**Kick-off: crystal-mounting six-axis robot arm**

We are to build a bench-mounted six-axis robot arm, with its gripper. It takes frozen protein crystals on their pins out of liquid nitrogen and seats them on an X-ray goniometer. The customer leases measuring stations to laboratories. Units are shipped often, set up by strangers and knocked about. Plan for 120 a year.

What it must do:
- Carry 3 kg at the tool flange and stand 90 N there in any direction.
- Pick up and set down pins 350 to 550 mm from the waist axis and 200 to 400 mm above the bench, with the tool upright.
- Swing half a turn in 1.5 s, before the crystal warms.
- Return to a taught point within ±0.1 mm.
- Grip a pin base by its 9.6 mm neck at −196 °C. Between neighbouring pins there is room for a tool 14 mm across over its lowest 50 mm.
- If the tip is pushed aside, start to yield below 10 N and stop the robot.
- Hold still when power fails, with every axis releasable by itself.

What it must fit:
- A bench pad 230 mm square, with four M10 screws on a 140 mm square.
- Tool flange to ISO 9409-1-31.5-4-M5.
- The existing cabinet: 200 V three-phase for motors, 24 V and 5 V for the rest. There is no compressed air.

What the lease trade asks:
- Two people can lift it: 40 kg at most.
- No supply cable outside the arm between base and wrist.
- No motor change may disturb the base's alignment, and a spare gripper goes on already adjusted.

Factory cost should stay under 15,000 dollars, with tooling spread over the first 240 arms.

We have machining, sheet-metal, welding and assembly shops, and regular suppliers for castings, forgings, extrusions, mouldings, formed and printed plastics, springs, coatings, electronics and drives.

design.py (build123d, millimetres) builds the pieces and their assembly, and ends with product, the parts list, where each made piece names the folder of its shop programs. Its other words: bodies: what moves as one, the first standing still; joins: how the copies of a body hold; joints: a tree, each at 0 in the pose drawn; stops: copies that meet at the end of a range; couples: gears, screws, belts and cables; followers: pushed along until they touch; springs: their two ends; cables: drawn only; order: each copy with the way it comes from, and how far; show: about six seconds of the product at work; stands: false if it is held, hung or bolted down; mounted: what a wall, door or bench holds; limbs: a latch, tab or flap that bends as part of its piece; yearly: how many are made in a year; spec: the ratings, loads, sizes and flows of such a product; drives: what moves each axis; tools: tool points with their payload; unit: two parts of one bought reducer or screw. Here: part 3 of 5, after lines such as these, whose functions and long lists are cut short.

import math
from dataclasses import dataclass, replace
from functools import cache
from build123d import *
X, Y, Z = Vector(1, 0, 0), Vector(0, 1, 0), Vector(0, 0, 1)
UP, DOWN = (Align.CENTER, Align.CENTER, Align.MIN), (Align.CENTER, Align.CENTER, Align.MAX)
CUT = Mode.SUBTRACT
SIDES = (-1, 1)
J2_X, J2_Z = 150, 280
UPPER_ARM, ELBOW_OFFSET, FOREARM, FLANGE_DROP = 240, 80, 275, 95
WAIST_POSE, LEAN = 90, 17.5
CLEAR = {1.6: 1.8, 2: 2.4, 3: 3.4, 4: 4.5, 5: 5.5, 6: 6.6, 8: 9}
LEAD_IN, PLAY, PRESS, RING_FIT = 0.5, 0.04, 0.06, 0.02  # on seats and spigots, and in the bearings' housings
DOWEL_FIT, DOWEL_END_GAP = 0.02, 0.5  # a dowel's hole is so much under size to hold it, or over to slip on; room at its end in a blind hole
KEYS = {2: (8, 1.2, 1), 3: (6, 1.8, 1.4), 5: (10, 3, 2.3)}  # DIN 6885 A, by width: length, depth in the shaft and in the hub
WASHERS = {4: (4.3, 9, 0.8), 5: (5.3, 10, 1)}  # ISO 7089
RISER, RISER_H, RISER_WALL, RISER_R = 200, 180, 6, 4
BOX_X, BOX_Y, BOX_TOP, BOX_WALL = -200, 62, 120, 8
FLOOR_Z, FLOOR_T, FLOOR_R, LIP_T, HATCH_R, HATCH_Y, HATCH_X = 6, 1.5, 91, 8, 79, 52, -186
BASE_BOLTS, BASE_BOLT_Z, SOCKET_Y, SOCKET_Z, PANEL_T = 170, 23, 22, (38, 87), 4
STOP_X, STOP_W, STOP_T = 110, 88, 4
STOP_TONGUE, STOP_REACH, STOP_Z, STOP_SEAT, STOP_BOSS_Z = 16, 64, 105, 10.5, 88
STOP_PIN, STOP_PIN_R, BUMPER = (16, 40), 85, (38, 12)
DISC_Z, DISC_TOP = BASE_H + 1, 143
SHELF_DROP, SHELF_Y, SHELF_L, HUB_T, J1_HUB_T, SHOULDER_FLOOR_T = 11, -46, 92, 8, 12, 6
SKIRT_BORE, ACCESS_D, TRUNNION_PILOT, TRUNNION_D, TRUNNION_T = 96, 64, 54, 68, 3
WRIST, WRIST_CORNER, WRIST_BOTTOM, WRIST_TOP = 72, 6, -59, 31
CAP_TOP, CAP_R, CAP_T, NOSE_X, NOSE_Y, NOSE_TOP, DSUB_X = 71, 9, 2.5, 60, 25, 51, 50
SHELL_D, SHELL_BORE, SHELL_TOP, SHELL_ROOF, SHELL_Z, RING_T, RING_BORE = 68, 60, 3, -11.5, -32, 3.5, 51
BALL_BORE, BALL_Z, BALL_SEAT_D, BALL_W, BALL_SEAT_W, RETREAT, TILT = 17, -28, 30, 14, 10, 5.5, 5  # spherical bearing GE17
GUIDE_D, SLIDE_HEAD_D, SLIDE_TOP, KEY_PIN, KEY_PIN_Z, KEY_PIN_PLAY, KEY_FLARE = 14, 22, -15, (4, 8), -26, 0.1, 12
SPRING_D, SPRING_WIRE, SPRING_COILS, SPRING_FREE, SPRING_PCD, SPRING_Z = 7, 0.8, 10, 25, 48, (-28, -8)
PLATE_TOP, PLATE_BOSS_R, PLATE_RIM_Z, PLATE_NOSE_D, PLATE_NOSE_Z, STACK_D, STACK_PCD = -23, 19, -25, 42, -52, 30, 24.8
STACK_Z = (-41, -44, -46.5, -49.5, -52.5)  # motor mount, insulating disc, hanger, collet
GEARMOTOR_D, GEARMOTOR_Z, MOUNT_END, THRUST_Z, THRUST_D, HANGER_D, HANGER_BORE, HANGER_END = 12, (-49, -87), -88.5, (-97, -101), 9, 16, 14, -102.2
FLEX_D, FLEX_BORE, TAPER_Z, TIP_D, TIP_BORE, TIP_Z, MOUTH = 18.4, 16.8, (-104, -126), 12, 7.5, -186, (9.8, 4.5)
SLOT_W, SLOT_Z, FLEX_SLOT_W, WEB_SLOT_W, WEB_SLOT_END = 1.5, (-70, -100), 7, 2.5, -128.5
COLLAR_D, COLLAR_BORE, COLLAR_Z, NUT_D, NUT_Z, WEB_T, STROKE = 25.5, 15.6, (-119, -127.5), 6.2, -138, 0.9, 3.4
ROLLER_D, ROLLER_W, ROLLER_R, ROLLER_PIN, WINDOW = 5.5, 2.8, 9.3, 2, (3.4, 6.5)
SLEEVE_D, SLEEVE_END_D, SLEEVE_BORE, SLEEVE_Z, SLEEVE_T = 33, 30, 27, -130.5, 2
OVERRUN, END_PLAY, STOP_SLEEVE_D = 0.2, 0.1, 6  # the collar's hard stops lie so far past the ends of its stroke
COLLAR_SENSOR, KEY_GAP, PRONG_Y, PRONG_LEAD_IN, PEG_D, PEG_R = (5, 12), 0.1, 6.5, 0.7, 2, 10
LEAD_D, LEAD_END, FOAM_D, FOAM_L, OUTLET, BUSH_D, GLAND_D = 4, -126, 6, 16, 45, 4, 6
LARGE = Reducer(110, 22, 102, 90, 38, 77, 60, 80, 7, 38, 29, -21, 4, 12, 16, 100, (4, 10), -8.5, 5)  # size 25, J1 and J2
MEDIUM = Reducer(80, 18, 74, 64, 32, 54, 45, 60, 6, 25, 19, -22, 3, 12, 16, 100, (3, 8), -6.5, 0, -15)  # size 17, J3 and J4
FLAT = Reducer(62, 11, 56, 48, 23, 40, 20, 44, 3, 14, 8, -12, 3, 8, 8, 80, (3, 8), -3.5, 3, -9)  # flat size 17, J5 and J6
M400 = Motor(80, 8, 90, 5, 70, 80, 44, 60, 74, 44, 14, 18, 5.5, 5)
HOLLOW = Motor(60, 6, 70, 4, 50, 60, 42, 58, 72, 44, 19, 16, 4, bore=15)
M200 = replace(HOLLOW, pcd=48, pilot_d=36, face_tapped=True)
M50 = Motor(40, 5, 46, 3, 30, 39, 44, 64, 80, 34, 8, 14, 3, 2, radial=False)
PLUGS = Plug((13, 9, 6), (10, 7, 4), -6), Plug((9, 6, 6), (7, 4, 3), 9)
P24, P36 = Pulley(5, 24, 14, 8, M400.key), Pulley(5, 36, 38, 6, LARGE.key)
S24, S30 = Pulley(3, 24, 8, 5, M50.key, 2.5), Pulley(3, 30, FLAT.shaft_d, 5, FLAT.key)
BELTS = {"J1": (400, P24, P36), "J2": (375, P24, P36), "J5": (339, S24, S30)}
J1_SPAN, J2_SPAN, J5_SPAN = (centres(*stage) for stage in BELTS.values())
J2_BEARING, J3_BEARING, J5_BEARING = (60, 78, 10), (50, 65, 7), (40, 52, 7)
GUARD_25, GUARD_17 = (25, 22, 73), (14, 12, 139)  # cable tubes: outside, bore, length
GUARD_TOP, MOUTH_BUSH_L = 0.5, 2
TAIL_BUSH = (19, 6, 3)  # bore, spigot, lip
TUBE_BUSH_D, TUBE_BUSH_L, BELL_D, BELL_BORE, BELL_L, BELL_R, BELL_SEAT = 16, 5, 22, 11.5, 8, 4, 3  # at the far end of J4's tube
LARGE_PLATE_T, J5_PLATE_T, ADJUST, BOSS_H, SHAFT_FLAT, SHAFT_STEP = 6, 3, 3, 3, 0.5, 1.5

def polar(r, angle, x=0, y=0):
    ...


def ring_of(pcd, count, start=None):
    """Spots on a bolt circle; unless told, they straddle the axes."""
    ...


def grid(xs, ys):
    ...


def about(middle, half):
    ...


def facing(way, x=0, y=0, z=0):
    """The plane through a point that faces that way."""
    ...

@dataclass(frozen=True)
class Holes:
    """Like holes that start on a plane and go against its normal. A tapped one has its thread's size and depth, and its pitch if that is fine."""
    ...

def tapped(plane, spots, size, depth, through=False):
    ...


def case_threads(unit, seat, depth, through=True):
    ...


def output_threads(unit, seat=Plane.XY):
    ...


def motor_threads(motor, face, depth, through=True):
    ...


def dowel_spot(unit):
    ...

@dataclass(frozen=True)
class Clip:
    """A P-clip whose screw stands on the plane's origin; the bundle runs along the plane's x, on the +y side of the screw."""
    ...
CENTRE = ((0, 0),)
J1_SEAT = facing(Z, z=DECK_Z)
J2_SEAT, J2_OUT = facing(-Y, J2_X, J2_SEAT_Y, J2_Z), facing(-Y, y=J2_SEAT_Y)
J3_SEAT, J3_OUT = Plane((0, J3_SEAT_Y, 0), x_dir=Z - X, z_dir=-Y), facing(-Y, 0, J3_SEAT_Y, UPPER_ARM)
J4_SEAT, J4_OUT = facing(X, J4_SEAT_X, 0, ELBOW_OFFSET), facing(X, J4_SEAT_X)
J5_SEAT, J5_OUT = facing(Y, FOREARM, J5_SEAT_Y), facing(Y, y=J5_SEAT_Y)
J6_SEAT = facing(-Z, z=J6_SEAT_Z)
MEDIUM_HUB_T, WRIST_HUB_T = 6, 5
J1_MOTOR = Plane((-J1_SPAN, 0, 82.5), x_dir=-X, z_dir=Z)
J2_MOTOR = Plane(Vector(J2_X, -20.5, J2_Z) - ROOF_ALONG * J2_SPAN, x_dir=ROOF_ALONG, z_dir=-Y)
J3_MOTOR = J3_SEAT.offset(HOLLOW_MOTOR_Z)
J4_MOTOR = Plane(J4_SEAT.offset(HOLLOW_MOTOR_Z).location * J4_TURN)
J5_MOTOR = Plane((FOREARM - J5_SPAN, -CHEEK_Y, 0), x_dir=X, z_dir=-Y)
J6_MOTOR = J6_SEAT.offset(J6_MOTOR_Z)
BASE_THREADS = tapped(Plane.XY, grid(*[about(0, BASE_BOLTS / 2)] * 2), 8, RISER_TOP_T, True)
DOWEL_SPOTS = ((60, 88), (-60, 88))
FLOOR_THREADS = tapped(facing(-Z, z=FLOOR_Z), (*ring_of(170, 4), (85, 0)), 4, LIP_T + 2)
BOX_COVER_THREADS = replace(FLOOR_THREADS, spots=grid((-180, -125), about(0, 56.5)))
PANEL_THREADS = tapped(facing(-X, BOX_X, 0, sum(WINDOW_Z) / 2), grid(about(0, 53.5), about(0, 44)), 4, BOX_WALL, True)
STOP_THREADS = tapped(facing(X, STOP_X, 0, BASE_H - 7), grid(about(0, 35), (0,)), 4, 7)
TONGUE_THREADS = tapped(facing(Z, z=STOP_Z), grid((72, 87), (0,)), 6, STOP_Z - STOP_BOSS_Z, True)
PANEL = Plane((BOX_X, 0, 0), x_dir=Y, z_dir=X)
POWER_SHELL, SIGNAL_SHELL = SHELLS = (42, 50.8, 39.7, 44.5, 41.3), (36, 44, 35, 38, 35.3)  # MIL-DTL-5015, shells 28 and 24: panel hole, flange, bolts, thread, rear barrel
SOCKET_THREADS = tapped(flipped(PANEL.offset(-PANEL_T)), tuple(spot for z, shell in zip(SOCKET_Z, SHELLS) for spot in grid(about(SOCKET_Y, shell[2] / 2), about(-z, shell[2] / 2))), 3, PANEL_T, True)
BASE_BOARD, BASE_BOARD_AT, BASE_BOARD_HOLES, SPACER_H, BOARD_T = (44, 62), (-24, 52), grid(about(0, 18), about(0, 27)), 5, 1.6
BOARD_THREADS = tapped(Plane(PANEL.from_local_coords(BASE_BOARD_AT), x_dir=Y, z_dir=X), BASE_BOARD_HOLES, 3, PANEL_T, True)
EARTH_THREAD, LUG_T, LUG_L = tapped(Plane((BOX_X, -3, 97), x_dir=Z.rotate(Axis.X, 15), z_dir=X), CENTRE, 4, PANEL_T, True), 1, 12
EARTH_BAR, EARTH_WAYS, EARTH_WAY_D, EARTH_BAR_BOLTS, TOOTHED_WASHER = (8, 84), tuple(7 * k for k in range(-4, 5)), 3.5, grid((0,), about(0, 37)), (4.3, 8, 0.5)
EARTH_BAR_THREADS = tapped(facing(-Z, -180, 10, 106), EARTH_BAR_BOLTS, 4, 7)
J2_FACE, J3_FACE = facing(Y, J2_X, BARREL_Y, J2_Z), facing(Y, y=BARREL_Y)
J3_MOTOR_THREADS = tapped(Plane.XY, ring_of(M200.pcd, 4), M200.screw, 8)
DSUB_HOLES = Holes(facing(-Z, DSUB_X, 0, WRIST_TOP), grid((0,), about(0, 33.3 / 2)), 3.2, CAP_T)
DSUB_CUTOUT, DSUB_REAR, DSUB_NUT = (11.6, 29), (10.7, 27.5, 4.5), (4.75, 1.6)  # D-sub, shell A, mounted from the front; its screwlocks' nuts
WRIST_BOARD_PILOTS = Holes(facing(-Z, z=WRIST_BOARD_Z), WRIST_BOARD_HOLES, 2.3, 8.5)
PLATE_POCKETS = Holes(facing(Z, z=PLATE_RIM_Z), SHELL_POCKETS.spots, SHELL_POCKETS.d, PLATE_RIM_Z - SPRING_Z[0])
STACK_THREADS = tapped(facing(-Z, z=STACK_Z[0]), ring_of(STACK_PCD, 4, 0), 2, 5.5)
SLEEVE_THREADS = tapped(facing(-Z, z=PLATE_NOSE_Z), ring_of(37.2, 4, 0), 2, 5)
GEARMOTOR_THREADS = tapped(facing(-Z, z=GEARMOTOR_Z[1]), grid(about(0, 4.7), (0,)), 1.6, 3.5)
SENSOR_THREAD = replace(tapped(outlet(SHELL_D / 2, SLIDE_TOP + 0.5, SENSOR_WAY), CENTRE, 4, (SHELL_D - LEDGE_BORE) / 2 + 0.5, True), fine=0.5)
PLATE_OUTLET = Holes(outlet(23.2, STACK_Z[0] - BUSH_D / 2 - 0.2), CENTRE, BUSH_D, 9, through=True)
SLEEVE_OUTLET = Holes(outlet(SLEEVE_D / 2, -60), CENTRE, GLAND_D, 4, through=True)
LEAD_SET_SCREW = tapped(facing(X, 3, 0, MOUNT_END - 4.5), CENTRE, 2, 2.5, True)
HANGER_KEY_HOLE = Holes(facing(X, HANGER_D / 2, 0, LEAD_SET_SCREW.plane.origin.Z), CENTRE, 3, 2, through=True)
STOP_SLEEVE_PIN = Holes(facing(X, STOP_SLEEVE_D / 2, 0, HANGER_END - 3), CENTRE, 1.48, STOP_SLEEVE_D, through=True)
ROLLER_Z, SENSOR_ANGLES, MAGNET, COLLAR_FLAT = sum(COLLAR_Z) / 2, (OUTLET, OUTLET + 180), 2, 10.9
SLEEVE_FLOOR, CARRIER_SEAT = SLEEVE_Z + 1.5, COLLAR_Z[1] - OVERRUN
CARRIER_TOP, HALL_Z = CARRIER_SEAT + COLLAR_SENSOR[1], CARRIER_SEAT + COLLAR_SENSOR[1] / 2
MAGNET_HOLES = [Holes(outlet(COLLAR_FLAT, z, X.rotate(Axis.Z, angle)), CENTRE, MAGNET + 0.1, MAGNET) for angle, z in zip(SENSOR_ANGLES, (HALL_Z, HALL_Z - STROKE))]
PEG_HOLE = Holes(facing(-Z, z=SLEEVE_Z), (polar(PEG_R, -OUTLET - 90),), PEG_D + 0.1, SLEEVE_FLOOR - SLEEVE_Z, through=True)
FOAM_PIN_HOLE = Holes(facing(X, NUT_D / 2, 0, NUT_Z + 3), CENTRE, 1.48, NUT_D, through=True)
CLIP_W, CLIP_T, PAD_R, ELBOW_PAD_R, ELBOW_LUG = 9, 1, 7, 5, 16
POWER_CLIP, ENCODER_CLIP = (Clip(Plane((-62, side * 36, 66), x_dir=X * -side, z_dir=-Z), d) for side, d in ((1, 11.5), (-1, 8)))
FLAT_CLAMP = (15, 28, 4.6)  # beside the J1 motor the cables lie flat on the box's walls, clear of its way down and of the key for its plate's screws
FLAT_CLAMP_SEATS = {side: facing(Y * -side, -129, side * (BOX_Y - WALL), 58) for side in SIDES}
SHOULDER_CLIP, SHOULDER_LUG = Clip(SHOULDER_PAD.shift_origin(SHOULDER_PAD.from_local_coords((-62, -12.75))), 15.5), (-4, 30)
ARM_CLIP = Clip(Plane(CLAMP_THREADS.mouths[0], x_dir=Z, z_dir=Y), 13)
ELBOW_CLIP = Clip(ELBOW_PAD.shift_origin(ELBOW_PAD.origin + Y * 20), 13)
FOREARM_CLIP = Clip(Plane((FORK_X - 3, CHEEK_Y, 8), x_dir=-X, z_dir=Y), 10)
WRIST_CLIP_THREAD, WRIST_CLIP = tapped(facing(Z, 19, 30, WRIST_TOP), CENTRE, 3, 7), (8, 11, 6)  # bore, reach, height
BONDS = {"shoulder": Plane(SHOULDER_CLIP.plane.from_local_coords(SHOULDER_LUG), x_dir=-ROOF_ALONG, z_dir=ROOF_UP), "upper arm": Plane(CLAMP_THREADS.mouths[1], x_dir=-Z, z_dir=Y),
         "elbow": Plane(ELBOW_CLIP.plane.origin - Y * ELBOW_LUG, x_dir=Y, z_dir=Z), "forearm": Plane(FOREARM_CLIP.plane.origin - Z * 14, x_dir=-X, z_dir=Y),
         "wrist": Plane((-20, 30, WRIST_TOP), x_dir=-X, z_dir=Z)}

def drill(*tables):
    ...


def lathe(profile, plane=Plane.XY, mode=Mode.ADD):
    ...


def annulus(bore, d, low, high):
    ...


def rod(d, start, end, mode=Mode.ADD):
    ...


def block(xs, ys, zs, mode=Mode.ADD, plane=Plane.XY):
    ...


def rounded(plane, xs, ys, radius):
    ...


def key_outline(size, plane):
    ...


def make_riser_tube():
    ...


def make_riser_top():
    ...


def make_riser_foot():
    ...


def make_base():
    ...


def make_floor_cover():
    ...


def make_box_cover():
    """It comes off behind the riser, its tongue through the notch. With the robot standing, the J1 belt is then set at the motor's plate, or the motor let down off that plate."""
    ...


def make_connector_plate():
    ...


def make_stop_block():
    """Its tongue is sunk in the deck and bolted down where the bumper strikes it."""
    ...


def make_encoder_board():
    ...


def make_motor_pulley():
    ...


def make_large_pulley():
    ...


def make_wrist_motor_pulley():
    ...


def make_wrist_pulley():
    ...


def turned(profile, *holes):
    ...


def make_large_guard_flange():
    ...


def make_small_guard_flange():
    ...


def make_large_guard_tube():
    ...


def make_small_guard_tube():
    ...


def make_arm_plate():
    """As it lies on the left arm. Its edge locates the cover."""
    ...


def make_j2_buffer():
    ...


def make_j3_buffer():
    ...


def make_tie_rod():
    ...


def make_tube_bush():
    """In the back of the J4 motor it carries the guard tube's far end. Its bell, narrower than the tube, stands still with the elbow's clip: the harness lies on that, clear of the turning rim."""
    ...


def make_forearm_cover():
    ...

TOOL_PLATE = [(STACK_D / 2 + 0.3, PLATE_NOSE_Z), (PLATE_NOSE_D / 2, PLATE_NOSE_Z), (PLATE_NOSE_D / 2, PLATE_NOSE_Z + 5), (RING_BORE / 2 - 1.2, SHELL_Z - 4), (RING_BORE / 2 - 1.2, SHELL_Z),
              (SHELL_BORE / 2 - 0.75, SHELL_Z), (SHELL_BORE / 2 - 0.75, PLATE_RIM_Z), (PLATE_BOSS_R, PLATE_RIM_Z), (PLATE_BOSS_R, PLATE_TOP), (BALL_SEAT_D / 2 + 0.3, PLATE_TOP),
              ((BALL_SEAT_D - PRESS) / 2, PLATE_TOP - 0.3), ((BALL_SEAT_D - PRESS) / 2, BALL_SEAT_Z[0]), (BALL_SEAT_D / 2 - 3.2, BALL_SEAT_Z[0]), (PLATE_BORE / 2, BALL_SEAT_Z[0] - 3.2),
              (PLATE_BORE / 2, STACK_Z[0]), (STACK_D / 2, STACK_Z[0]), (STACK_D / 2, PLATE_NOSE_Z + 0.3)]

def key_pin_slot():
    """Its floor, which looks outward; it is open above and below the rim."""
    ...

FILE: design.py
def make_tool_plate():
    with BuildPart() as part:
        lathe(TOOL_PLATE)
        extrude(key_pin_slot(), KEY_PIN[1], dir=Y, mode=CUT)
        drill(PLATE_POCKETS, STACK_THREADS, SLEEVE_THREADS, PLATE_OUTLET)
    return part.part


def stack_holes(level):
    return Holes(facing(-Z, z=STACK_Z[level + 1]), STACK_THREADS.spots, CLEAR[2], STACK_Z[level] - STACK_Z[level + 1], through=True)


STACK_R, MOUNT_D, THRUST_SEAT = STACK_D / 2 - 0.05, 13.8, THRUST_D + 0.1
MOTOR_MOUNT = [(2.5, MOUNT_END), (MOUNT_D / 2, MOUNT_END), (MOUNT_D / 2, STACK_Z[1]), (STACK_R, STACK_Z[1]), (STACK_R, STACK_Z[0]), (GEARMOTOR_D / 2 + 0.1, STACK_Z[0]),
               (GEARMOTOR_D / 2 + 0.1, GEARMOTOR_Z[1]), (2.5, GEARMOTOR_Z[1])]
INSULATING_DISC = annulus(HANGER_BORE, 2 * STACK_R, STACK_Z[2], STACK_Z[1])
HANGER = [(LEAD_D / 2 + 0.15, HANGER_END), (HANGER_D / 2, HANGER_END), (HANGER_D / 2, STACK_Z[3]), (STACK_R, STACK_Z[3]), (STACK_R, STACK_Z[2]), (HANGER_BORE / 2, STACK_Z[2]),
          (HANGER_BORE / 2, THRUST_Z[1] + 2), (THRUST_SEAT / 2, THRUST_Z[1] + 2), (THRUST_SEAT / 2, THRUST_Z[1]), (LEAD_D / 2 + 0.15, THRUST_Z[1])]
WIRE_SLOT, WIRE_SLOT_Z = 3, STACK_Z[1] - 0.5


def make_motor_mount():
    with BuildPart() as part:
        lathe(MOTOR_MOUNT)
        block((0, STACK_D), about(0, WIRE_SLOT / 2), (WIRE_SLOT_Z, STACK_Z[0]), CUT, Plane.XY.rotated((0, 0, OUTLET)))
        drill(stack_holes(0), GEARMOTOR_THREADS.clearing(GEARMOTOR_Z[1] - MOUNT_END))
    return part.part


def make_insulating_disc():
    return turned(INSULATING_DISC, stack_holes(1))


def make_hanger():
    """Through the hole in its side the leadscrew is locked on the motor's shaft, once it sits on its bearing."""
    return turned(HANGER, stack_holes(2), HANGER_KEY_HOLE)


COLLET = [(MOUTH[0] / 2 + 0.3, TIP_Z), (TIP_D / 2, TIP_Z), (TIP_D / 2, TAPER_Z[1]), (FLEX_D / 2, TAPER_Z[0]), (FLEX_D / 2, STACK_Z[4]), (STACK_R, STACK_Z[4]), (STACK_R, STACK_Z[3]),
          (FLEX_BORE / 2, STACK_Z[3]), (FLEX_BORE / 2, TAPER_Z[0] + 0.5), (TIP_BORE / 2, TAPER_Z[0] + 0.5), (TIP_BORE / 2, TIP_Z + MOUTH[1]), (MOUTH[0] / 2, TIP_Z + MOUTH[1]), (MOUTH[0] / 2, TIP_Z + 0.5)]
COLLET_HOLES = replace(stack_holes(3), spots=ring_of(STACK_PCD, 4))


def make_collet():
    """Four fingers, one to a quadrant; they bend in the thin wall between the wide slots, and close clear of the collar's webs."""
    with BuildPart() as part:
        lathe(COLLET)
        for plane in (Plane.XZ, Plane.YZ):
            with BuildSketch(plane):
                with Locations((0, sum(SLOT_Z) / 2)):
                    SlotCenterToCenter(SLOT_Z[0] - SLOT_Z[1], FLEX_SLOT_W, rotation=90)
                with Locations((0, (SLOT_Z[1] + WEB_SLOT_END) / 2)):
                    SlotCenterToCenter(SLOT_Z[1] - WEB_SLOT_END, WEB_SLOT_W, rotation=90)
                with Locations((0, (SLOT_Z[1] + TIP_Z) / 2)):
                    Rectangle(SLOT_W, SLOT_Z[1] - TIP_Z)
            extrude(amount=FLEX_D, both=True, mode=CUT)
        drill(COLLET_HOLES)
    return part.part


NUT_BORE, NUT_THREAD, WINDOW_R = 4.2, 9, 0.9
COLLAR = [(NUT_BORE / 2, NUT_Z), (NUT_D / 2 - 0.6, NUT_Z), (NUT_D / 2 - 0.1, NUT_Z + 1), (NUT_D / 2 - 0.1, COLLAR_Z[1]), (COLLAR_D / 2, COLLAR_Z[1]), (COLLAR_D / 2, COLLAR_Z[0]),
          (LEAD_D / 2, COLLAR_Z[0]), (LEAD_D / 2, COLLAR_Z[0] - NUT_THREAD), (NUT_BORE / 2, COLLAR_Z[0] - NUT_THREAD)]
ROLLER_SEATS = [Rot(0, 0, 90 * k) * Pos(ROLLER_R, 0, ROLLER_Z) * Rot(90, 0, 0) for k in range(4)]
ROLLER_PIN_HOLES = [Holes(Plane(seat).offset(COLLAR_D / 2 - 3), CENTRE, ROLLER_PIN - 0.02, COLLAR_D - 6, through=True) for seat in ROLLER_SEATS]


def finger_window():
    """The opening that one finger passes through, between nut, ring and two webs."""
    with BuildSketch() as window:
        Circle(COLLAR_BORE / 2)
        Circle(NUT_D / 2, mode=CUT)
        with Locations((WEB_T / 2 * math.sqrt(2), 0)):
            Rectangle(COLLAR_D, COLLAR_D, rotation=-45, align=Align.MIN, mode=Mode.INTERSECT)
        fillet(window.vertices(), WINDOW_R)
    return window.sketch


def roller_window():
    return rounded(facing(X, COLLAR_BORE / 2 - 0.5, 0, ROLLER_Z), *(about(0, size / 2) for size in WINDOW), WINDOW_R)


def make_collar():
    with BuildPart() as part:
        lathe(COLLAR)
        for k in range(4):
            turn = Rot(0, 0, 90 * k)
            extrude(turn * Pos(0, 0, COLLAR_Z[0]) * finger_window(), COLLAR_Z[1] - COLLAR_Z[0], dir=Z, mode=CUT)
            extrude(turn * roller_window(), COLLAR_D / 2, mode=CUT)
        for holes in MAGNET_HOLES:
            block(about(0, COLLAR_D / 2), about(0, COLLAR_D / 2), (0, COLLAR_D / 2), CUT, holes.plane)
        drill(*ROLLER_PIN_HOLES, FOAM_PIN_HOLE, *MAGNET_HOLES)
    return part.part


ROLLER = [(ROLLER_PIN / 2 + 0.015, -ROLLER_W / 2), (ROLLER_D / 2 - 0.3, -ROLLER_W / 2), (ROLLER_D / 2, 0.3 - ROLLER_W / 2), (ROLLER_D / 2, ROLLER_W / 2 - 0.3),
          (ROLLER_D / 2 - 0.3, ROLLER_W / 2), (ROLLER_PIN / 2 + 0.015, ROLLER_W / 2)]


def make_roller():
    return turned(ROLLER)


LEAD_TOP, LEAD_SOCKET, LEAD_THREAD_Z = MOUNT_END - 2, 5, HANGER_END - 6
LEADSCREW = [(0, LEAD_END), (LEAD_D / 2 - 0.5, LEAD_END), (LEAD_D / 2, LEAD_END + 0.5), (LEAD_D / 2, THRUST_Z[0]), (3, THRUST_Z[0]), (3, LEAD_TOP), (0, LEAD_TOP)]
LEAD_SOCKET_HOLE = Holes(facing(Z, z=LEAD_TOP), CENTRE, 2, LEAD_SOCKET)


def make_leadscrew():
    return turned(LEADSCREW, LEAD_SOCKET_HOLE, LEAD_SET_SCREW, STOP_SLEEVE_PIN)


STOP_SLEEVE = annulus(LEAD_D + 0.02, STOP_SLEEVE_D, COLLAR_Z[0] + STROKE + OVERRUN, HANGER_END - END_PLAY)


def make_stop_sleeve():
    """Pinned on the leadscrew. Its top takes the thrust of opening, under the hanger; its foot stops the nut in closing."""
    return turned(STOP_SLEEVE, STOP_SLEEVE_PIN)


SLEEVE_MOUTH = TIP_D + 1  # it catches the fingers when they are knocked aside
SLEEVE = [(SLEEVE_MOUTH / 2, SLEEVE_Z), (SLEEVE_END_D / 2 - 0.5, SLEEVE_Z), (SLEEVE_END_D / 2, SLEEVE_Z + 0.5), (SLEEVE_D / 2, SLEEVE_Z + 22), (SLEEVE_D / 2, PLATE_NOSE_Z - SLEEVE_T),
          (PLATE_NOSE_D / 2, PLATE_NOSE_Z - SLEEVE_T), (PLATE_NOSE_D / 2, PLATE_NOSE_Z), (STACK_D / 2, PLATE_NOSE_Z), (STACK_D / 2, PLATE_NOSE_Z - 4), (SLEEVE_BORE / 2, PLATE_NOSE_Z - 6),
          (SLEEVE_BORE / 2, SLEEVE_FLOOR), (SLEEVE_MOUTH / 2, SLEEVE_FLOOR)]


def make_sleeve():
    return turned(SLEEVE, SLEEVE_THREADS.clearing(SLEEVE_T), SLEEVE_OUTLET, PEG_HOLE)


CARRIER_D, CARRIER_BORE, PEG_END, PRONG_X, SWITCH_SLOT = SLEEVE_BORE - 0.1, SLEEVE_MOUTH + 1, SLEEVE_Z + 0.1, COLLAR_FLAT + KEY_GAP, COLLAR_SENSOR[0] + 0.1
SWITCH_CARRIER = annulus(CARRIER_BORE, CARRIER_D, SLEEVE_FLOOR, CARRIER_TOP)


def make_switch_carrier():
    """On the sleeve's floor, clocked by its peg. Its ring stops the collar in opening; each pair of prongs guides one of the collar's flats and seats a Hall switch."""
    above, across = (CARRIER_SEAT, CARRIER_TOP), about(0, CARRIER_D)
    with BuildPart() as part:
        lathe(SWITCH_CARRIER)
        with BuildSketch(Plane.XZ):
            with BuildLine():
                side = (PRONG_X, CARRIER_SEAT), (PRONG_X, CARRIER_TOP - PRONG_LEAD_IN), (PRONG_X + PRONG_LEAD_IN, CARRIER_TOP)
                Polyline(*side, *((-x, z) for x, z in reversed(side)), close=True)
            make_face()
        extrude(amount=CARRIER_D, both=True, mode=CUT)
        for ys in (about(0, SWITCH_SLOT / 2), (PRONG_Y, CARRIER_D), (-CARRIER_D, -PRONG_Y)):
            block(across, ys, above, CUT)
        rod(PEG_D, (0, PEG_R, PEG_END), (0, PEG_R, SLEEVE_FLOOR))
    return part.part


def make_mount_spring():
    return turned(annulus(SPRING_D - 2 * SPRING_WIRE, SPRING_D, 0, SPRING_Z[1] - SPRING_Z[0]))


# ---------------------------------------------------------------- Bought parts

CAP_HEADS = {1.6: (3, 1.5), 2: (3.8, 1.5), 3: (5.5, 2.5), 4: (7, 3), 5: (8.5, 4), 6: (10, 5), 8: (13, 6)}  # ISO 4762: head, key
BUTTON_HEADS = {3: (5.7, 1.65, 2), 4: (7.6, 2.2, 2.5)}  # ISO 7380: head, height, key
PAN_HEADS = {2.9: (5.5, 2.4), 3: (5.6, 2.4), 4: (8, 3.1)}  # ISO 7045 and tapping screws


def shank(size, length):
    return [(0, -length), (0.38 * size, -length), (size / 2, 0.12 * size - length), (size / 2, 0)]


def socket_screw(profile, top, key):
    with BuildPart() as part:
        lathe([*profile, (0, top)])
        with BuildSketch(Plane.XY.offset(top)):
            RegularPolygon(key / 2, 6, major_radius=False)
        extrude(amount=-0.55 * key, mode=CUT)
    return part.part


@cache
def cap_screw(size, length):
    head, key = CAP_HEADS[size]
    return socket_screw([*shank(size, length), (head / 2, 0), (head / 2, 0.9 * size), (head / 2 - 0.1 * size, size)], size, key)


@cache
def button_screw(size, length):
    head, height, key = BUTTON_HEADS[size]
    return socket_screw([*shank(size, length), (head / 2, 0), (head / 2, 0.15 * height), (0.45 * head, 0.4 * height), (0.23 * head, height)], height, key)


@cache
def set_screw(size, length):
    return socket_screw(shank(size, length), 0, size / 2)


@cache
def pan_screw(size, length):
    head, height = PAN_HEADS[size]
    with BuildPart() as part:
        lathe([*shank(size, length), (head / 2, 0), (head / 2, 0.45 * height), (0.3 * head, height), (0, height)])
        for turn in (0, 90):
            block(about(0, 0.25 * head), about(0, 0.06 * head), (0.4 * height, height), CUT, Plane.XY.rotated((0, 0, turn)))
    return part.part


@cache
def dowel(d, length):
    return turned([(0, 0), (0.4 * d, 0), (d / 2, 0.1 * d), (d / 2, length - 0.1 * d), (0.4 * d, length), (0, length)])


@cache
def washer(size):
    hole, d, thickness = WASHERS[size]
    return turned(annulus(hole, d, 0, thickness))


@cache
def thin_nut(size, flats, height):
    with BuildPart() as part:
        with BuildSketch():
            RegularPolygon(flats / 2, 6, major_radius=False)
            Circle(size / 2, mode=CUT)
        extrude(amount=height)
    return part.part


@cache
def parallel_key(size):
    with BuildPart() as part:
        extrude(key_outline(size, Plane.XY), size)
    return part.part


@cache
def bearing_ring(sizes, outer):
    hole, d, width = sizes
    pitch, ball = (hole + d) / 4 + (0.05 if outer else 0), (d - hole) / 8
    back = d / 2 if outer else hole / 2
    return turned([(back, 0), (pitch, 0), (pitch, width / 2 - ball), (pitch + ball, width / 2), (pitch, width / 2 + ball), (pitch, width), (back, width)])


def reducer_radii(unit):
    """Of the flexspline's teeth, the output, and the tip of the rollers' vee."""
    return 0.29 * unit.d, unit.out_d / 2, unit.out_d / 2 + 0.02 * unit.d


def case_holes(unit):
    return case_threads(unit, Plane.XY, 0).clearing(unit.flange)


@cache
def circular_spline(unit):
    """The rigid ring, with the cover that pilots it and carries the input."""
    teeth, _, _ = reducer_radii(unit)
    pilot, hole, half = (unit.pilot_d - PLAY) / 2, unit.shaft_d / 2 + SHAFT_STEP + 0.1, 0.4 * unit.flange
    return turned([(hole, -unit.pilot), (pilot - 0.3, -unit.pilot), (pilot, 0.3 - unit.pilot), (pilot, 0), ((unit.d - PLAY) / 2, 0), ((unit.d - PLAY) / 2, half),
                   (teeth + 0.05, half), (teeth + 0.05, -1), (hole, -1)], case_holes(unit))


@cache
def cross_roller_ring(unit):
    _, out, vee = reducer_radii(unit)
    low, seal, r = 0.4 * unit.flange, 0.87 * unit.flange, (unit.d - PLAY) / 2
    mid, half = (low + seal) / 2, vee - out
    return turned([(out + 0.05, low), (r, low), (r, unit.flange), (vee, unit.flange), (vee, seal), (out + 0.05, seal), (out + 0.05, mid + half), (vee + 0.05, mid), (out + 0.05, mid - half)], case_holes(unit))


@cache
def lip_seal(unit):
    _, out, vee = reducer_radii(unit)
    return turned([(out + 0.6, 0.87 * unit.flange), (vee, 0.87 * unit.flange), (vee, unit.flange), (out, unit.flange)])


@cache
def flexspline(unit):
    """The thin cup with the output flange, which is the inner race of the crossed rollers."""
    teeth, out, vee = reducer_radii(unit)
    low, floor, hole, boss = 0.4 * unit.flange + 0.5, unit.length - 2.5 * unit.screw - 3, unit.shaft_d / 2 + 0.1, (unit.boss_d - PLAY) / 2
    mid, half = 0.635 * unit.flange, vee - out
    return turned([(teeth - 1, 0), (teeth, 0), (teeth, floor), (teeth + 1.5, floor), (teeth + 1.5, low), (out, low), (out, mid - half), (vee, mid), (out, mid + half), (out, unit.length), (boss, unit.length),
                   (boss, unit.length + BOSS_H - 0.3), (boss - 0.3, unit.length + BOSS_H), (hole, unit.length + BOSS_H), (hole, floor - 1), (teeth - 1, floor - 1)], output_threads(unit),
                  Holes(Plane.XY.offset(unit.length), dowel_spot(unit), unit.dowel[0] + DOWEL_FIT, unit.dowel[1] / 2 + DOWEL_END_GAP))


def coupling_thread(unit):
    return tapped(facing(X, unit.shaft_d / 2, 0, unit.set_screw_z), CENTRE, 3, (unit.shaft_d - unit.bore) / 2 + 1, True)


@cache
def wave_generator(unit):
    """A pulley is keyed on its outside. A motor's shaft is keyed in its bore, or has two flats there if it is hollow."""
    teeth, _, _ = reducer_radii(unit)
    r, cam, hole = (unit.shaft_d - PLAY) / 2, 0.4 * unit.flange, unit.bore / 2
    with BuildPart() as part:
        lathe([(hole, unit.shaft_end), (r - 0.3, unit.shaft_end), (r, unit.shaft_end + 0.3), (r, unit.shoulder), (r + SHAFT_STEP, unit.shoulder), (r + SHAFT_STEP, 0), (r, 0),
               (r, unit.length), (hole, unit.length)])
        lathe(annulus(unit.shaft_d - 1, 2 * teeth - 2.1, 0, cam))
        if unit.key:
            block(about(0, r), (-r - 1, SHAFT_FLAT - unit.shaft_d / 2), (unit.shaft_end, unit.shoulder), CUT)
            extrude(key_outline(unit.key, unit.key_seat), unit.key, mode=CUT)
        if unit.key and unit.set_screw_z:
            block((-hole - KEYS[M50.key][2], 0), about(0, M50.key / 2), (unit.shaft_end, 0), CUT)
        for side in () if unit.key else SIDES:
            block((side * (hole - SHAFT_FLAT + PLAY / 2), side * (hole + 1)), about(0, 4), (unit.shaft_end, unit.shaft_end + HOLLOW.shaft - HOLLOW.collar))
        if unit.set_screw_z:
            drill(coupling_thread(unit))
    return part.part


def rotor_d(motor):
    return max(0.5 * motor.body_d, motor.shaft_d + 12)


@cache
def motor_stator(motor):
    hole, gap, pilot = motor.shaft_d / 2 + SHAFT_STEP + 0.05, rotor_d(motor) / 2 + 0.4, (motor.pilot_d - PLAY) / 2
    with BuildPart() as part:
        with BuildSketch():
            Rectangle(motor.size, motor.size)
            Circle(motor.size / 2 - 0.1 if motor.face_tapped else motor.pcd / 2 + CLEAR[motor.screw] / 2 + 0.9, mode=Mode.INTERSECT)
        extrude(amount=-motor.flange)
        lathe([(0, 2.5), (pilot - 0.3, 2.5), (pilot, 2.2), (pilot, -1), (motor.body_d / 2 - 0.2, -1), (motor.body_d / 2 - 0.2, -motor.stator), (0, -motor.stator)])
        lathe([(0, 2.5), (hole, 2.5), (hole, -8), (gap, -8), (gap, 6 - motor.stator), (hole, 6 - motor.stator), (hole, -motor.stator), (0, -motor.stator)], mode=CUT)
        drill(J3_MOTOR_THREADS if motor.face_tapped else motor_threads(motor, Plane.XY, 0).clearing(motor.flange))
    return part.part


@cache
def motor_rotor(motor):
    r, drum, hole, disc = (motor.shaft_d - PLAY) / 2, rotor_d(motor) / 2, motor.bore / 2, -motor.stator - 6
    with BuildPart() as part:
        lathe([(hole, motor.shaft), (r - 0.3, motor.shaft), (r, motor.shaft - 0.3), (r, motor.collar), (r + SHAFT_STEP, motor.collar), (r + SHAFT_STEP, -8.5), (drum, -8.5),
               (drum, 6.5 - motor.stator), (r, 6.5 - motor.stator), (r, disc + 2), (drum + 4, disc + 2), (drum + 4, disc), (r, disc), (r, 6 - motor.length), (hole, 6 - motor.length)])
        for side in (1,) if motor.key else SIDES:
            block((side * (motor.shaft_d / 2 - SHAFT_FLAT), side * (r + 1)), about(0, r), (motor.collar, motor.shaft), CUT)
        if motor.key:
            extrude(key_outline(motor.key, motor.key_seat), motor.key, mode=CUT)
    return part.part


@cache
def motor_brake(motor):
    hole, room, disc, r = motor.shaft_d / 2 + 0.3, rotor_d(motor) / 2 + 4.5, -motor.stator - 6, motor.body_d / 2 - 0.7
    return turned([(hole, -motor.stator), (r, -motor.stator), (r, -motor.brake), (hole, -motor.brake), (hole, disc - 0.2), (room, disc - 0.2), (room, disc + 2.2), (hole, disc + 2.2)])


def plug_nose(plug, seat, mode):
    """With the rib that keys it."""
    width, height, depth = plug.nose
    block(about(0, width / 2 + (0 if mode == CUT else 0.02)), about(0, height / 2), (-depth, 0), mode, Plane(seat))
    block(about(0, 0.8), (0, height / 2 + 0.8), (-depth, 0), mode, Plane(seat))


@cache
def motor_encoder(motor):
    with BuildPart() as part:
        rod(motor.cap_d, (0, 0, -motor.brake), (0, 0, -motor.length))
        if motor.radial:
            block(about(0, 14.5), about(0, 5.5), (-10, 0), plane=motor.socket)
        rod(motor.shaft_d + 0.6, (0, 0, -motor.brake), (0, 0, 5 - motor.length), CUT)
        if motor.bore:
            rod(TUBE_BUSH_D, (0, 0, -motor.brake), (0, 0, -motor.length), CUT)
        for plug, seat in zip(PLUGS, motor.plugs):
            plug_nose(plug, seat, CUT)
    return part.part


@cache
def motor_plug(plug):
    with BuildPart() as part:
        Box(*plug.body, align=UP)
        plug_nose(plug, Pos(), Mode.ADD)
    return part.part


def make_tail_bush():
    """In the lower end of J1's guard tube; no wider than the tube, it passes the hollow shaft with it."""
    d, hole, _ = GUARD_25
    bore_d, spigot, lip = TAIL_BUSH
    with BuildPart() as part:
        lathe([(bore_d / 2, -lip), (d / 2, -lip), (d / 2, 0), (hole / 2 - 0.03, 0), (hole / 2 - 0.03, spigot), (hole / 2 - 0.5, spigot), (bore_d / 2, spigot - 3)])
        fillet(part.faces().sort_by(Axis.Z)[0].inner_wires()[0].edges(), lip - 0.5)
    return part.part


def mouth_bush(guard):
    d, hole, _ = guard
    top = MOUTH_BUSH_L + 1
    return turned([(hole / 2, 0), (d / 2, 0), (d / 2, MOUTH_BUSH_L), (d / 2 + 3, MOUTH_BUSH_L), (d / 2 + 3, top), (hole / 2 + 1, top), (hole / 2, MOUTH_BUSH_L)])


def belt(axis, span):
    """Round a small pulley at the origin and a large one on +x."""
    _, small, large = BELTS[axis]
    back, width = {5: (1.7, 9), 3: (1.2, 6)}[small.pitch]
    lean = math.degrees(math.asin((large.r - small.r) / span))
    with BuildPart() as part:
        for lift, mode in ((back, Mode.ADD), (0.01, CUT)):
            a, b = small.r + lift, large.r + lift
            with BuildSketch():
                with BuildLine():
                    ThreePointArc(polar(a, 90 + lean), (-a, 0), polar(a, -90 - lean))
                    Line(polar(a, -90 - lean), polar(b, -90 - lean, span))
                    ThreePointArc(polar(b, -90 - lean, span), (span + b, 0), polar(b, 90 + lean, span))
                    Line(polar(b, 90 + lean, span), polar(a, 90 + lean))
                make_face()
            extrude(amount=width / 2, both=True, mode=mode)
    return part.part


SOCKET_NOSE, SOCKET_TAIL, PLUG_LENGTH = 18, 12, 108


def base_socket(shell):
    _, flange, bolts, thread, barrel = shell
    r = thread / 2
    with BuildPart() as part:
        extrude(rounded(Plane.XY, *[about(0, flange / 2)] * 2, 4), 2)
        lathe([(0, -SOCKET_TAIL), (barrel / 2, -SOCKET_TAIL), (barrel / 2, 1), (r, 1), (r, SOCKET_NOSE), (r - 3, SOCKET_NOSE), (r - 3, 5), (0, 5)])
        drill(Holes(facing(Z, z=2), grid(*[about(0, bolts / 2)] * 2), CLEAR[3], 2))
    return part.part


def base_plug(shell):
    r = shell[3] / 2
    with BuildPart() as part:
        lathe([(0, 6), (r - 3.2, 6), (r - 3.2, SOCKET_NOSE), (r, SOCKET_NOSE), (r, 7), (r + 2.5, 7), (r + 2.5, 30), (r - 0.5, 31), (r - 0.5, 62), (r + 1.5, 63), (r + 1.5, 78),
               (r - 3, 82), (13, 84), (13, PLUG_LENGTH), (0, PLUG_LENGTH)])
        with PolarLocations(r + 2.8, 16):
            with Locations((0, 0, 9)):
                Cylinder(1.2, 19, align=UP, mode=CUT)
        extrude(rounded(Plane.XY.offset(PLUG_LENGTH - 16), about(0, 20), about(0, 5), 2), 11)
    return part.part


@cache
def earth_lug(screw=4):
    with BuildPart() as part:
        lathe(annulus(screw + 0.3, 2 * screw, 0, LUG_T))
        block((-8, 0.7 - screw), about(0, 1.6), (0, LUG_T))
        block((-LUG_L, -6), about(0, 1.8), (0, 3.6))
    return part.part


def make_earth_bar():
    """Each way has a slotted screw of its own, sunk in the bar."""
    size, length = EARTH_BAR
    with BuildPart() as part:
        Box(size, length, size, align=UP)
        drill(Holes(facing(Z, z=size), EARTH_BAR_BOLTS, CLEAR[4], size), Holes(facing(X, size / 2, 0, size / 2), grid(EARTH_WAYS, (0,)), EARTH_WAY_D, size))
        for y in EARTH_WAYS:
            block(about(0, 2), about(y, 0.3), (size - 1, size), CUT)
    return part.part


@cache
def flat_clamp():
    """Its back, on z = 0, sticks to the wall; the cables run along x."""
    length, width, height = FLAT_CLAMP
    with BuildPart() as part:
        Box(length, width + 2 * CLIP_T, height + 2 * CLIP_T, align=UP)
        block(about(0, length), about(0, width / 2), (CLIP_T, CLIP_T + height), CUT)
    return part.part


@cache
def p_clip(d, screw=4):
    clip = Clip(Plane.XY, d, screw)
    with BuildPart() as part:
        block(about(0, CLIP_W / 2), (-CLIP_W / 2, clip.reach), (0, CLIP_T))
        rod(d + 2 * CLIP_T, clip.at(-CLIP_W / 2), clip.at(CLIP_W / 2))
        rod(d, clip.at(-CLIP_W), clip.at(CLIP_W), CUT)
        drill(clip.thread.clearing(CLIP_T))
    return part.part


def make_wrist_clip():
    """Its foot is bent over, so that the bundle passes it upright."""
    d, reach, height = WRIST_CLIP
    with BuildPart() as part:
        with BuildSketch():
            with Locations((0, -reach / 2)):
                SlotCenterToCenter(reach, 6, rotation=90)
        extrude(amount=CLIP_T)
        rod(d + 2 * CLIP_T, (0, -reach, 0), (0, -reach, height))
        drill(Holes(facing(Z, z=height), ((0, -reach),), d, height), Holes(facing(Z, z=CLIP_T), CENTRE, CLEAR[3], CLIP_T))
    return part.part


BATTERY_AT, BATTERY = (-24, 95), (32, 17, 15)


def make_backup_battery():
    with BuildPart() as part:
        Box(BATTERY[0], BATTERY[1], 8, align=UP)
        rod(14, (-12.5, 0, 8), (12.5, 0, 8))
    return part.part


def make_access_plug():
    """Soft, and barbed behind the wall, since its hole is left as cast."""
    r = ACCESS_D / 2
    return turned([(r - 2, -10), (r - 0.5, -10), (r + 1.5, -6.8), (r + 0.6, -6.8), (r + 0.6, 0), (r + 1.8, 0), (r + 1.8, 1.5), (0, 1.5), (0, -0.5), (r - 2, -0.5)])


DSUB_SHELL, HOOD_EARS, HOOD_LOW = (8, 24.6), -20, -39
JACK_D, JACK_PITCH, JACK_L, SCREWLOCK_H, SCREWLOCK_L = 2.84, 0.635, 17.7, 4.8, 7.9  # 4-40 UNC


def make_tool_socket():
    with BuildPart() as part:
        extrude(rounded(Plane.XY, about(0, 6.25), about(0, 19.6), 1.5), -1)
        extrude(rounded(Plane.XY, *(about(0, size / 2) for size in DSUB_REAR[:2]), 2), DSUB_REAR[2])
        block(about(0, 2.5), about(0, 10.5), (0, 7))  # the solder cups
        extrude(rounded(Plane.XY, *(about(0, size / 2) for size in DSUB_SHELL), 2), -8)
        drill(Holes(Plane.XY, DSUB_HOLES.spots, 3.1, 1))
    return part.part


def make_tool_plug():
    top = -1 - SCREWLOCK_H
    with BuildPart() as part:
        with BuildSketch(Plane.YZ):
            with BuildLine():
                Polyline((-20, top), (20, top), (20, HOOD_EARS), (13, HOOD_EARS), (11, HOOD_LOW), (-11, HOOD_LOW), (-13, HOOD_EARS), (-20, HOOD_EARS), close=True)
            make_face()
        extrude(amount=7.5, both=True)
        chamfer(part.faces().filter_by(Plane.YZ).edges(), 1)
        extrude(rounded(Plane.XY.offset(top), *(about(0, size / 2 + 0.6) for size in DSUB_SHELL), 2.6), SCREWLOCK_H - 0.3)
        extrude(rounded(Plane.XY, *(about(0, size / 2 + 0.05) for size in DSUB_SHELL), 2), -8.2, mode=CUT)
        drill(Holes(Plane.XY, DSUB_HOLES.spots, 3.1, -HOOD_EARS))
    return part.part

def make_screwlock():
    with BuildPart() as part:
        with BuildSketch():
            RegularPolygon(DSUB_NUT[0] / 2, 6, major_radius=False)
        extrude(amount=SCREWLOCK_H)
        lathe([*shank(JACK_D, SCREWLOCK_L), (0, 0)])
        drill(Holes(facing(Z, z=SCREWLOCK_H), CENTRE, JACK_D, SCREWLOCK_H - 0.5))
    return part.part


def make_jack_screw():
    return turned([*shank(JACK_D, JACK_L), (2.5, 0), (2.5, 15), (0, 15)])


def make_spherical_ring(outer):
    ball = 12.5
    with BuildPart() as part:
        if outer:
            lathe(annulus(BALL_BORE, BALL_SEAT_D, *about(0, BALL_SEAT_W / 2)))
            Sphere(ball + 0.02, mode=CUT)
        else:
            lathe(annulus(BALL_BORE, BALL_SEAT_D, *about(0, BALL_W / 2)))
            Sphere(ball, mode=Mode.INTERSECT)
    return part.part


GEARMOTOR_SHAFT = LEAD_TOP - LEAD_SOCKET + 0.5


def make_gear_motor():
    top, face, r = *GEARMOTOR_Z, GEARMOTOR_D / 2
    return turned([(0, top), (r, top), (r, face), (2.45, face), (2.45, MOUNT_END), (1.02, MOUNT_END), (1.02, face + 4), (0, face + 4)], GEARMOTOR_THREADS)


def make_gear_motor_shaft():
    with BuildPart() as part:
        rod(1.97, (0, 0, GEARMOTOR_Z[1] + 3.9), (0, 0, GEARMOTOR_SHAFT))
        block((0.8, 2), (-1, 1), (MOUNT_END - 1, GEARMOTOR_SHAFT), CUT)
    return part.part


def make_foam():
    with BuildPart() as part:
        lathe([(0, NUT_Z + 5), (NUT_BORE / 2 - 0.05, NUT_Z + 5), (NUT_BORE / 2 - 0.05, NUT_Z), (FOAM_D / 2, NUT_Z), (FOAM_D / 2, NUT_Z - FOAM_L), (0, NUT_Z - FOAM_L)])
        drill(FOAM_PIN_HOLE)
    return part.part


COLLAR_SENSOR_Z = (CARRIER_SEAT, CARRIER_TOP)  # they stand on the carrier's ring; the Hall element is half way up


def make_collar_sensor():
    with BuildPart() as part:
        block((COLLAR_FLAT + 0.4, SLEEVE_BORE), about(0, COLLAR_SENSOR[0] / 2), COLLAR_SENSOR_Z)
        rod(SLEEVE_BORE - 0.04, (0, 0, COLLAR_SENSOR_Z[0]), (0, 0, COLLAR_SENSOR_Z[1]), Mode.INTERSECT)
    return part.part


def cable_bush(hole, d, length):
    r = d / 2 + 0.08
    return turned([(hole / 2, -length), (r, -length), (r, 0), (r + 1, 0), (r + 1, 0.8), (hole / 2, 0.8)])


CRASH_SENSOR_L, CRASH_NUT_H, CRASH_SENSOR_TIP = 11, 2.5, SLIDE_HEAD_D / 2 + 0.4 - SHELL_D / 2  # the gap is set by its thread, and locked by its nut


def make_crash_sensor():
    r = SENSOR_THREAD.d / 2
    return turned([(0, CRASH_SENSOR_TIP), (r, CRASH_SENSOR_TIP), (r, CRASH_NUT_H + 0.5), (4.5, CRASH_NUT_H + 0.5), (5.5, CRASH_NUT_H + 2), (5.5, CRASH_SENSOR_L - 2), (4, CRASH_SENSOR_L), (0, CRASH_SENSOR_L)])


# ---------------------------------------------------------------- Where everything stands

BASE = Pos(0, 0, RISER_H) * Rot(0, 0, 180)
SHOULDER = BASE * Rot(0, 0, WAIST_POSE)
ARM = SHOULDER * Pos(J2_X, 0, J2_Z) * Rot(0, -LEAN, 0)
ELBOW = ARM * Pos(0, 0, UPPER_ARM) * Rot(0, LEAN, 0)
FORE = ELBOW * Pos(0, 0, ELBOW_OFFSET)
HAND = FORE * Pos(FOREARM, 0, 0)
TOOL = HAND * Pos(0, 0, -FLANGE_DROP)

AXES = range(1, 7)
UNIT = dict(zip(AXES, (LARGE, LARGE, MEDIUM, MEDIUM, FLAT, FLAT)))
MOTOR = dict(zip(AXES, (M400, M400, M200, HOLLOW, M50, M50)))
CASE_AT = dict(zip(AXES, (BASE * J1_SEAT.location, SHOULDER * J2_SEAT.location, ELBOW * J3_SEAT.location, ELBOW * J4_SEAT.location, FORE * J5_SEAT.location, HAND * J6_SEAT.location)))
OUTPUT_AT = dict(zip(AXES, (SHOULDER * J1_SEAT.location, ARM * J2_OUT.location, ARM * J3_OUT.location, FORE * J4_OUT.location, HAND * J5_OUT.location, HAND * J6_SEAT.location)))
MOTOR_AT = dict(zip(AXES, (BASE * J1_MOTOR.location, SHOULDER * J2_MOTOR.location, ELBOW * J3_MOTOR.location, ELBOW * J4_MOTOR.location, FORE * J5_MOTOR.location, HAND * J6_MOTOR.location)))

# The two flanges of a belt stage face each other across the belt, and each pulley stands on its shaft's shoulder.
INPUT_PULLEY_AT = {n: CASE_AT[n] * Plane(Z * UNIT[n].shoulder, x_dir=Y, z_dir=-Z).location for n in (1, 2, 5)}
MOTOR_PULLEY_AT = {n: MOTOR_AT[n] * Plane(Z * z, x_dir=-X, z_dir=way).location for n, z, way in ((1, M400.collar, Z), (2, M400.collar, Z), (5, M50.collar + S24.hub + S24.width, -Z))}
GUARD_AT = {n: OUTPUT_AT[n] * Pos(0, 0, UNIT[n].length + hub) for n, hub in ((1, J1_HUB_T), (4, MEDIUM_HUB_T))}
BOARD_AT = BASE * BOARD_THREADS.plane.location * Pos(0, 0, SPACER_H)
SOCKET_AT = [BASE * facing(-X, BOX_X - PANEL_T, SOCKET_Y, z).location for z in SOCKET_Z]
FRAMES = {"base": BASE, "shoulder": SHOULDER, "upper arm": ARM, "elbow": ELBOW, "forearm": FORE, "wrist": HAND, "flange": TOOL, "gripper": TOOL}
CLIP_AT = [frame * clip.plane.location for frame, clip in ((BASE, POWER_CLIP), (BASE, ENCODER_CLIP), (SHOULDER, SHOULDER_CLIP), (ARM, ARM_CLIP), (ELBOW, ELBOW_CLIP), (FORE, FOREARM_CLIP))]
LUG_AT = [FRAMES[link] * seat.location for link, seat in BONDS.items()]
DSUB_AT = HAND * Pos(DSUB_X, 0, WRIST_TOP)
GRIPPER_BOARD_AT = HAND * WRIST_BOARD_PILOTS.plane.location
COLLET_AT = TOOL * Rot(0, 0, -45)


def belt_seat(n):
    middle = (MOTOR_PULLEY_AT[n] * Pos(0, 0, BELTS[f"J{n}"][1].middle)).position
    other = (INPUT_PULLEY_AT[n] * Pos(0, 0, BELTS[f"J{n}"][2].middle)).position
    return Plane(middle, x_dir=other - middle, z_dir=Plane(MOTOR_AT[n]).z_dir).location


def pulley_screw(seat, pulley):
    """The set screw's tip bears on the shaft's flat."""
    return seat * facing(-X, SHAFT_FLAT - pulley.bore / 2 - pulley.set_length, 0, pulley.middle).location * set_screw(pulley.screw, pulley.set_length)


def coupling_screw(n):
    return CASE_AT[n] * facing(X, UNIT[n].bore / 2 - SHAFT_FLAT + 3, 0, UNIT[n].set_screw_z).location * set_screw(3, 3)


def output_dowel(n):
    return OUTPUT_AT[n] * Pos(*dowel_spot(UNIT[n])[0], UNIT[n].length - UNIT[n].dowel[1] / 2) * dowel(*UNIT[n].dowel)


def motor_key(n):
    return MOTOR_AT[n] * MOTOR[n].key_seat.location * parallel_key(MOTOR[n].key)


def input_key(n):
    return CASE_AT[n] * UNIT[n].key_seat.location * parallel_key(UNIT[n].key)


def screws(frame, holes, lift, screw):
    return [frame * seat * screw for seat in holes.seats(lift)]


def case_screws(n, length):
    return screws(CASE_AT[n], case_holes(UNIT[n]), 0, cap_screw(UNIT[n].screw, length))


def motor_screws(n, length):
    return screws(MOTOR_AT[n], motor_threads(MOTOR[n], Plane.XY, 0), MOTOR[n].flange, cap_screw(MOTOR[n].screw, length))


if __name__ == "__main__":
    motor_pulley, large_pulley, roller, spring = make_motor_pulley(), make_large_pulley(), make_roller(), make_mount_spring()
    forearm_cover, arm_plate, tie_rod = make_forearm_cover(), make_arm_plate(), make_tie_rod()
    spacer, collar_sensor, j2_buffer, j3_buffer = turned(annulus(3.2, 6, 0, SPACER_H)), make_collar_sensor(), make_j2_buffer(), make_j3_buffer()
    magnet = turned([(0, 0), (MAGNET / 2, 0), (MAGNET / 2, MAGNET), (0, MAGNET)])
    j2_bearing_at = SHOULDER * J2_FACE.offset(-J2_BEARING[2]).location
    j3_bearing_at = ELBOW * J3_FACE.offset(-J3_BEARING[2]).location
    j5_bearing_at = HAND * facing(-Y, y=WRIST / 2).location
    stop_pin_at = SHOULDER * Pos(-STOP_PIN_R, 0, DISC_Z - BUMPER[1])
    j2_bracket_at = MOTOR_AT[2] * Rot(0, 0, 180)
    assembly = Compound(children=[
        Pos() * make_riser_tube(),  # Riser tube-1
        Pos() * make_riser_foot(),  # Riser foot-1
        BASE * make_riser_top(),  # Riser top-1
        *[BASE * Pos(x, y, -8) * dowel(6, 16) for x, y in DOWEL_SPOTS],  # Base dowel
        BASE * make_base(),  # Base-1
        *screws(BASE, BASE_THREADS, BASE_BOLT_Z, cap_screw(8, 35)),  # Base bolt
        BASE * make_floor_cover(),  # Floor cover-1
        *screws(BASE, FLOOR_THREADS, FLOOR_T, button_screw(4, 8)),  # Floor screw
        BASE * make_box_cover(),  # Box cover-1
        *screws(BASE, BOX_COVER_THREADS, FLOOR_T, button_screw(4, 8)),  # Box cover screw
        CLIP_AT[0] * p_clip(POWER_CLIP.d),  # Power clip-1
        CLIP_AT[1] * p_clip(ENCODER_CLIP.d),  # Encoder clip-1
        *[BASE * seat.location * flat_clamp() for seat in FLAT_CLAMP_SEATS.values()],  # Flat clamp
        BASE * make_connector_plate(),  # Connector plate-1
        *screws(BASE, PANEL_THREADS, PANEL_T, button_screw(4, 10)),  # Connector plate screw
        SOCKET_AT[0] * base_socket(POWER_SHELL),  # Power socket-1
        SOCKET_AT[1] * base_socket(SIGNAL_SHELL),  # Base socket-1
        *screws(BASE, SOCKET_THREADS, 2, cap_screw(3, 6)),  # Socket screw
        *[seat * earth_lug() for seat in (BASE * EARTH_THREAD.plane.location, *LUG_AT[:-1])],  # Earth lug
        *screws(BASE, EARTH_THREAD, LUG_T, cap_screw(4, 5)),  # Earth screw
        BASE * EARTH_BAR_THREADS.plane.location * make_earth_bar(),  # Earth bar-1
        *screws(BASE, EARTH_BAR_THREADS, EARTH_BAR[0], turned(annulus(*TOOTHED_WASHER[:2], 0, TOOTHED_WASHER[2]))),  # Earth bar washer
        *screws(BASE, EARTH_BAR_THREADS, EARTH_BAR[0] + TOOTHED_WASHER[2], cap_screw(4, 14)),  # Earth bar screw
        SOCKET_AT[0] * base_plug(POWER_SHELL),  # Power plug-1
        SOCKET_AT[1] * base_plug(SIGNAL_SHELL),  # Base plug-1
        *[BASE * seat * spacer for seat in BOARD_THREADS.seats()],  # Board spacer
        BOARD_AT * make_encoder_board(),  # Encoder board-1
        *screws(BASE, BOARD_THREADS, SPACER_H + BOARD_T, pan_screw(3, 10)),  # Encoder board screw
        BASE * PANEL.location * Pos(*BATTERY_AT) * make_backup_battery(),  # Backup battery-1
        BASE * make_stop_block(),  # Stop block-1
        *screws(BASE, STOP_THREADS, STOP_T, button_screw(4, 10)),  # Stop block screw
        *screws(BASE, TONGUE_THREADS, STOP_SEAT, cap_screw(6, 25)),  # Tongue screw
        # Strain wave units
        *[CASE_AT[n] * circular_spline(LARGE) for n in (1, 2)],  # Large circular spline
        *[CASE_AT[n] * cross_roller_ring(LARGE) for n in (1, 2)],  # Large output bearing
        *[CASE_AT[n] * lip_seal(LARGE) for n in (1, 2)],  # Large lip seal
        *[OUTPUT_AT[n] * flexspline(LARGE) for n in (1, 2)],  # Large flexspline
        *[CASE_AT[n] * wave_generator(LARGE) for n in (1, 2)],  # Large wave generator
        *[CASE_AT[n] * circular_spline(MEDIUM) for n in (3, 4)],  # Medium circular spline
        *[CASE_AT[n] * cross_roller_ring(MEDIUM) for n in (3, 4)],  # Medium output bearing
        *[CASE_AT[n] * lip_seal(MEDIUM) for n in (3, 4)],  # Medium lip seal
        *[OUTPUT_AT[n] * flexspline(MEDIUM) for n in (3, 4)],  # Medium flexspline
        *[CASE_AT[n] * wave_generator(MEDIUM) for n in (3, 4)],  # Medium wave generator
        *[CASE_AT[n] * circular_spline(FLAT) for n in (5, 6)],  # Flat circular spline
        *[CASE_AT[n] * cross_roller_ring(FLAT) for n in (5, 6)],  # Flat output bearing
        *[CASE_AT[n] * lip_seal(FLAT) for n in (5, 6)],  # Flat lip seal
        *[OUTPUT_AT[n] * flexspline(FLAT) for n in (5, 6)],  # Flat flexspline
        *[CASE_AT[n] * wave_generator(FLAT) for n in (5, 6)],  # Flat wave generator
        *[output_dowel(n) for n in (1, 2)],  # Large output dowel
        *[output_dowel(n) for n in (3, 4, 5, 6)],  # Small output dowel
        # Servo motors
        *[MOTOR_AT[n] * motor_stator(M400) for n in (1, 2)],  # Large stator
        *[MOTOR_AT[n] * motor_rotor(M400) for n in (1, 2)],  # Large rotor
        *[MOTOR_AT[n] * motor_brake(M400) for n in (1, 2)],  # Large brake
        *[MOTOR_AT[n] * motor_encoder(M400) for n in (1, 2)],  # Large encoder
        MOTOR_AT[3] * motor_stator(M200),  # J3 stator-1
        MOTOR_AT[3] * motor_rotor(M200),  # J3 rotor-1
        MOTOR_AT[3] * motor_brake(M200),  # J3 brake-1
        MOTOR_AT[3] * motor_encoder(M200),  # J3 encoder-1
        MOTOR_AT[4] * motor_stator(HOLLOW),  # J4 stator-1
        MOTOR_AT[4] * motor_rotor(HOLLOW),  # J4 rotor-1
        MOTOR_AT[4] * motor_brake(HOLLOW),  # J4 brake-1
        MOTOR_AT[4] * motor_encoder(HOLLOW),  # J4 encoder-1
        *[MOTOR_AT[n] * motor_stator(M50) for n in (5, 6)],  # Small stator
        *[MOTOR_AT[n] * motor_rotor(M50) for n in (5, 6)],  # Small rotor
        *[MOTOR_AT[n] * motor_brake(M50) for n in (5, 6)],  # Small brake
        *[MOTOR_AT[n] * motor_encoder(M50) for n in (5, 6)],  # Small encoder
        *[MOTOR_AT[n] * MOTOR[n].plugs[0] * motor_plug(PLUGS[0]) for n in AXES],  # Motor plug
        *[MOTOR_AT[n] * MOTOR[n].plugs[1] * motor_plug(PLUGS[1]) for n in AXES],  # Encoder plug
        # Belt stages and couplings
        *[motor_key(1), motor_key(2), input_key(1), input_key(2)],  # Large key
        *[motor_key(5), motor_key(6)],  # Small key
        input_key(5),  # Wrist pulley key-1
        *[MOTOR_PULLEY_AT[n] * motor_pulley for n in (1, 2)],  # Motor pulley
        *[pulley_screw(MOTOR_PULLEY_AT[n], P24) for n in (1, 2)],  # Motor pulley screw
        *[INPUT_PULLEY_AT[n] * large_pulley for n in (1, 2)],  # Large pulley
        *[pulley_screw(INPUT_PULLEY_AT[n], P36) for n in (1, 2)],  # Input pulley screw
        MOTOR_PULLEY_AT[5] * make_wrist_motor_pulley(),  # Wrist motor pulley-1
        INPUT_PULLEY_AT[5] * make_wrist_pulley(),  # Wrist pulley-1
        *[pulley_screw(MOTOR_PULLEY_AT[5], S24), pulley_screw(INPUT_PULLEY_AT[5], S30)],  # Wrist pulley screw
        belt_seat(1) * belt("J1", J1_SPAN),  # J1 belt-1
        belt_seat(2) * belt("J2", J2_SPAN),  # J2 belt-1
        belt_seat(5) * belt("J5", J5_SPAN),  # J5 belt-1
        *[coupling_screw(n) for n in (3, 4, 6)],  # Coupling screw
        GUARD_AT[1] * make_large_guard_flange(),  # Large guard flange-1
        GUARD_AT[1] * Pos(0, 0, GUARD_TOP) * make_large_guard_tube(),  # Large guard tube-1
        GUARD_AT[1] * Pos(0, 0, GUARD_TOP) * mouth_bush(GUARD_25),  # Large mouth bush-1
        GUARD_AT[1] * Pos(0, 0, GUARD_TOP - GUARD_25[2]) * make_tail_bush(),  # Tail bush-1
        GUARD_AT[4] * make_small_guard_flange(),  # Small guard flange-1
        GUARD_AT[4] * Pos(0, 0, GUARD_TOP) * make_small_guard_tube(),  # Small guard tube-1
        GUARD_AT[4] * Pos(0, 0, GUARD_TOP) * mouth_bush(GUARD_17),  # Small mouth bush-1
        MOTOR_AT[4] * Pos(0, 0, -HOLLOW.length) * make_tube_bush(),  # Tube bush-1
        # J1 and the shoulder
        *case_screws(1, 30),  # J1 case screw
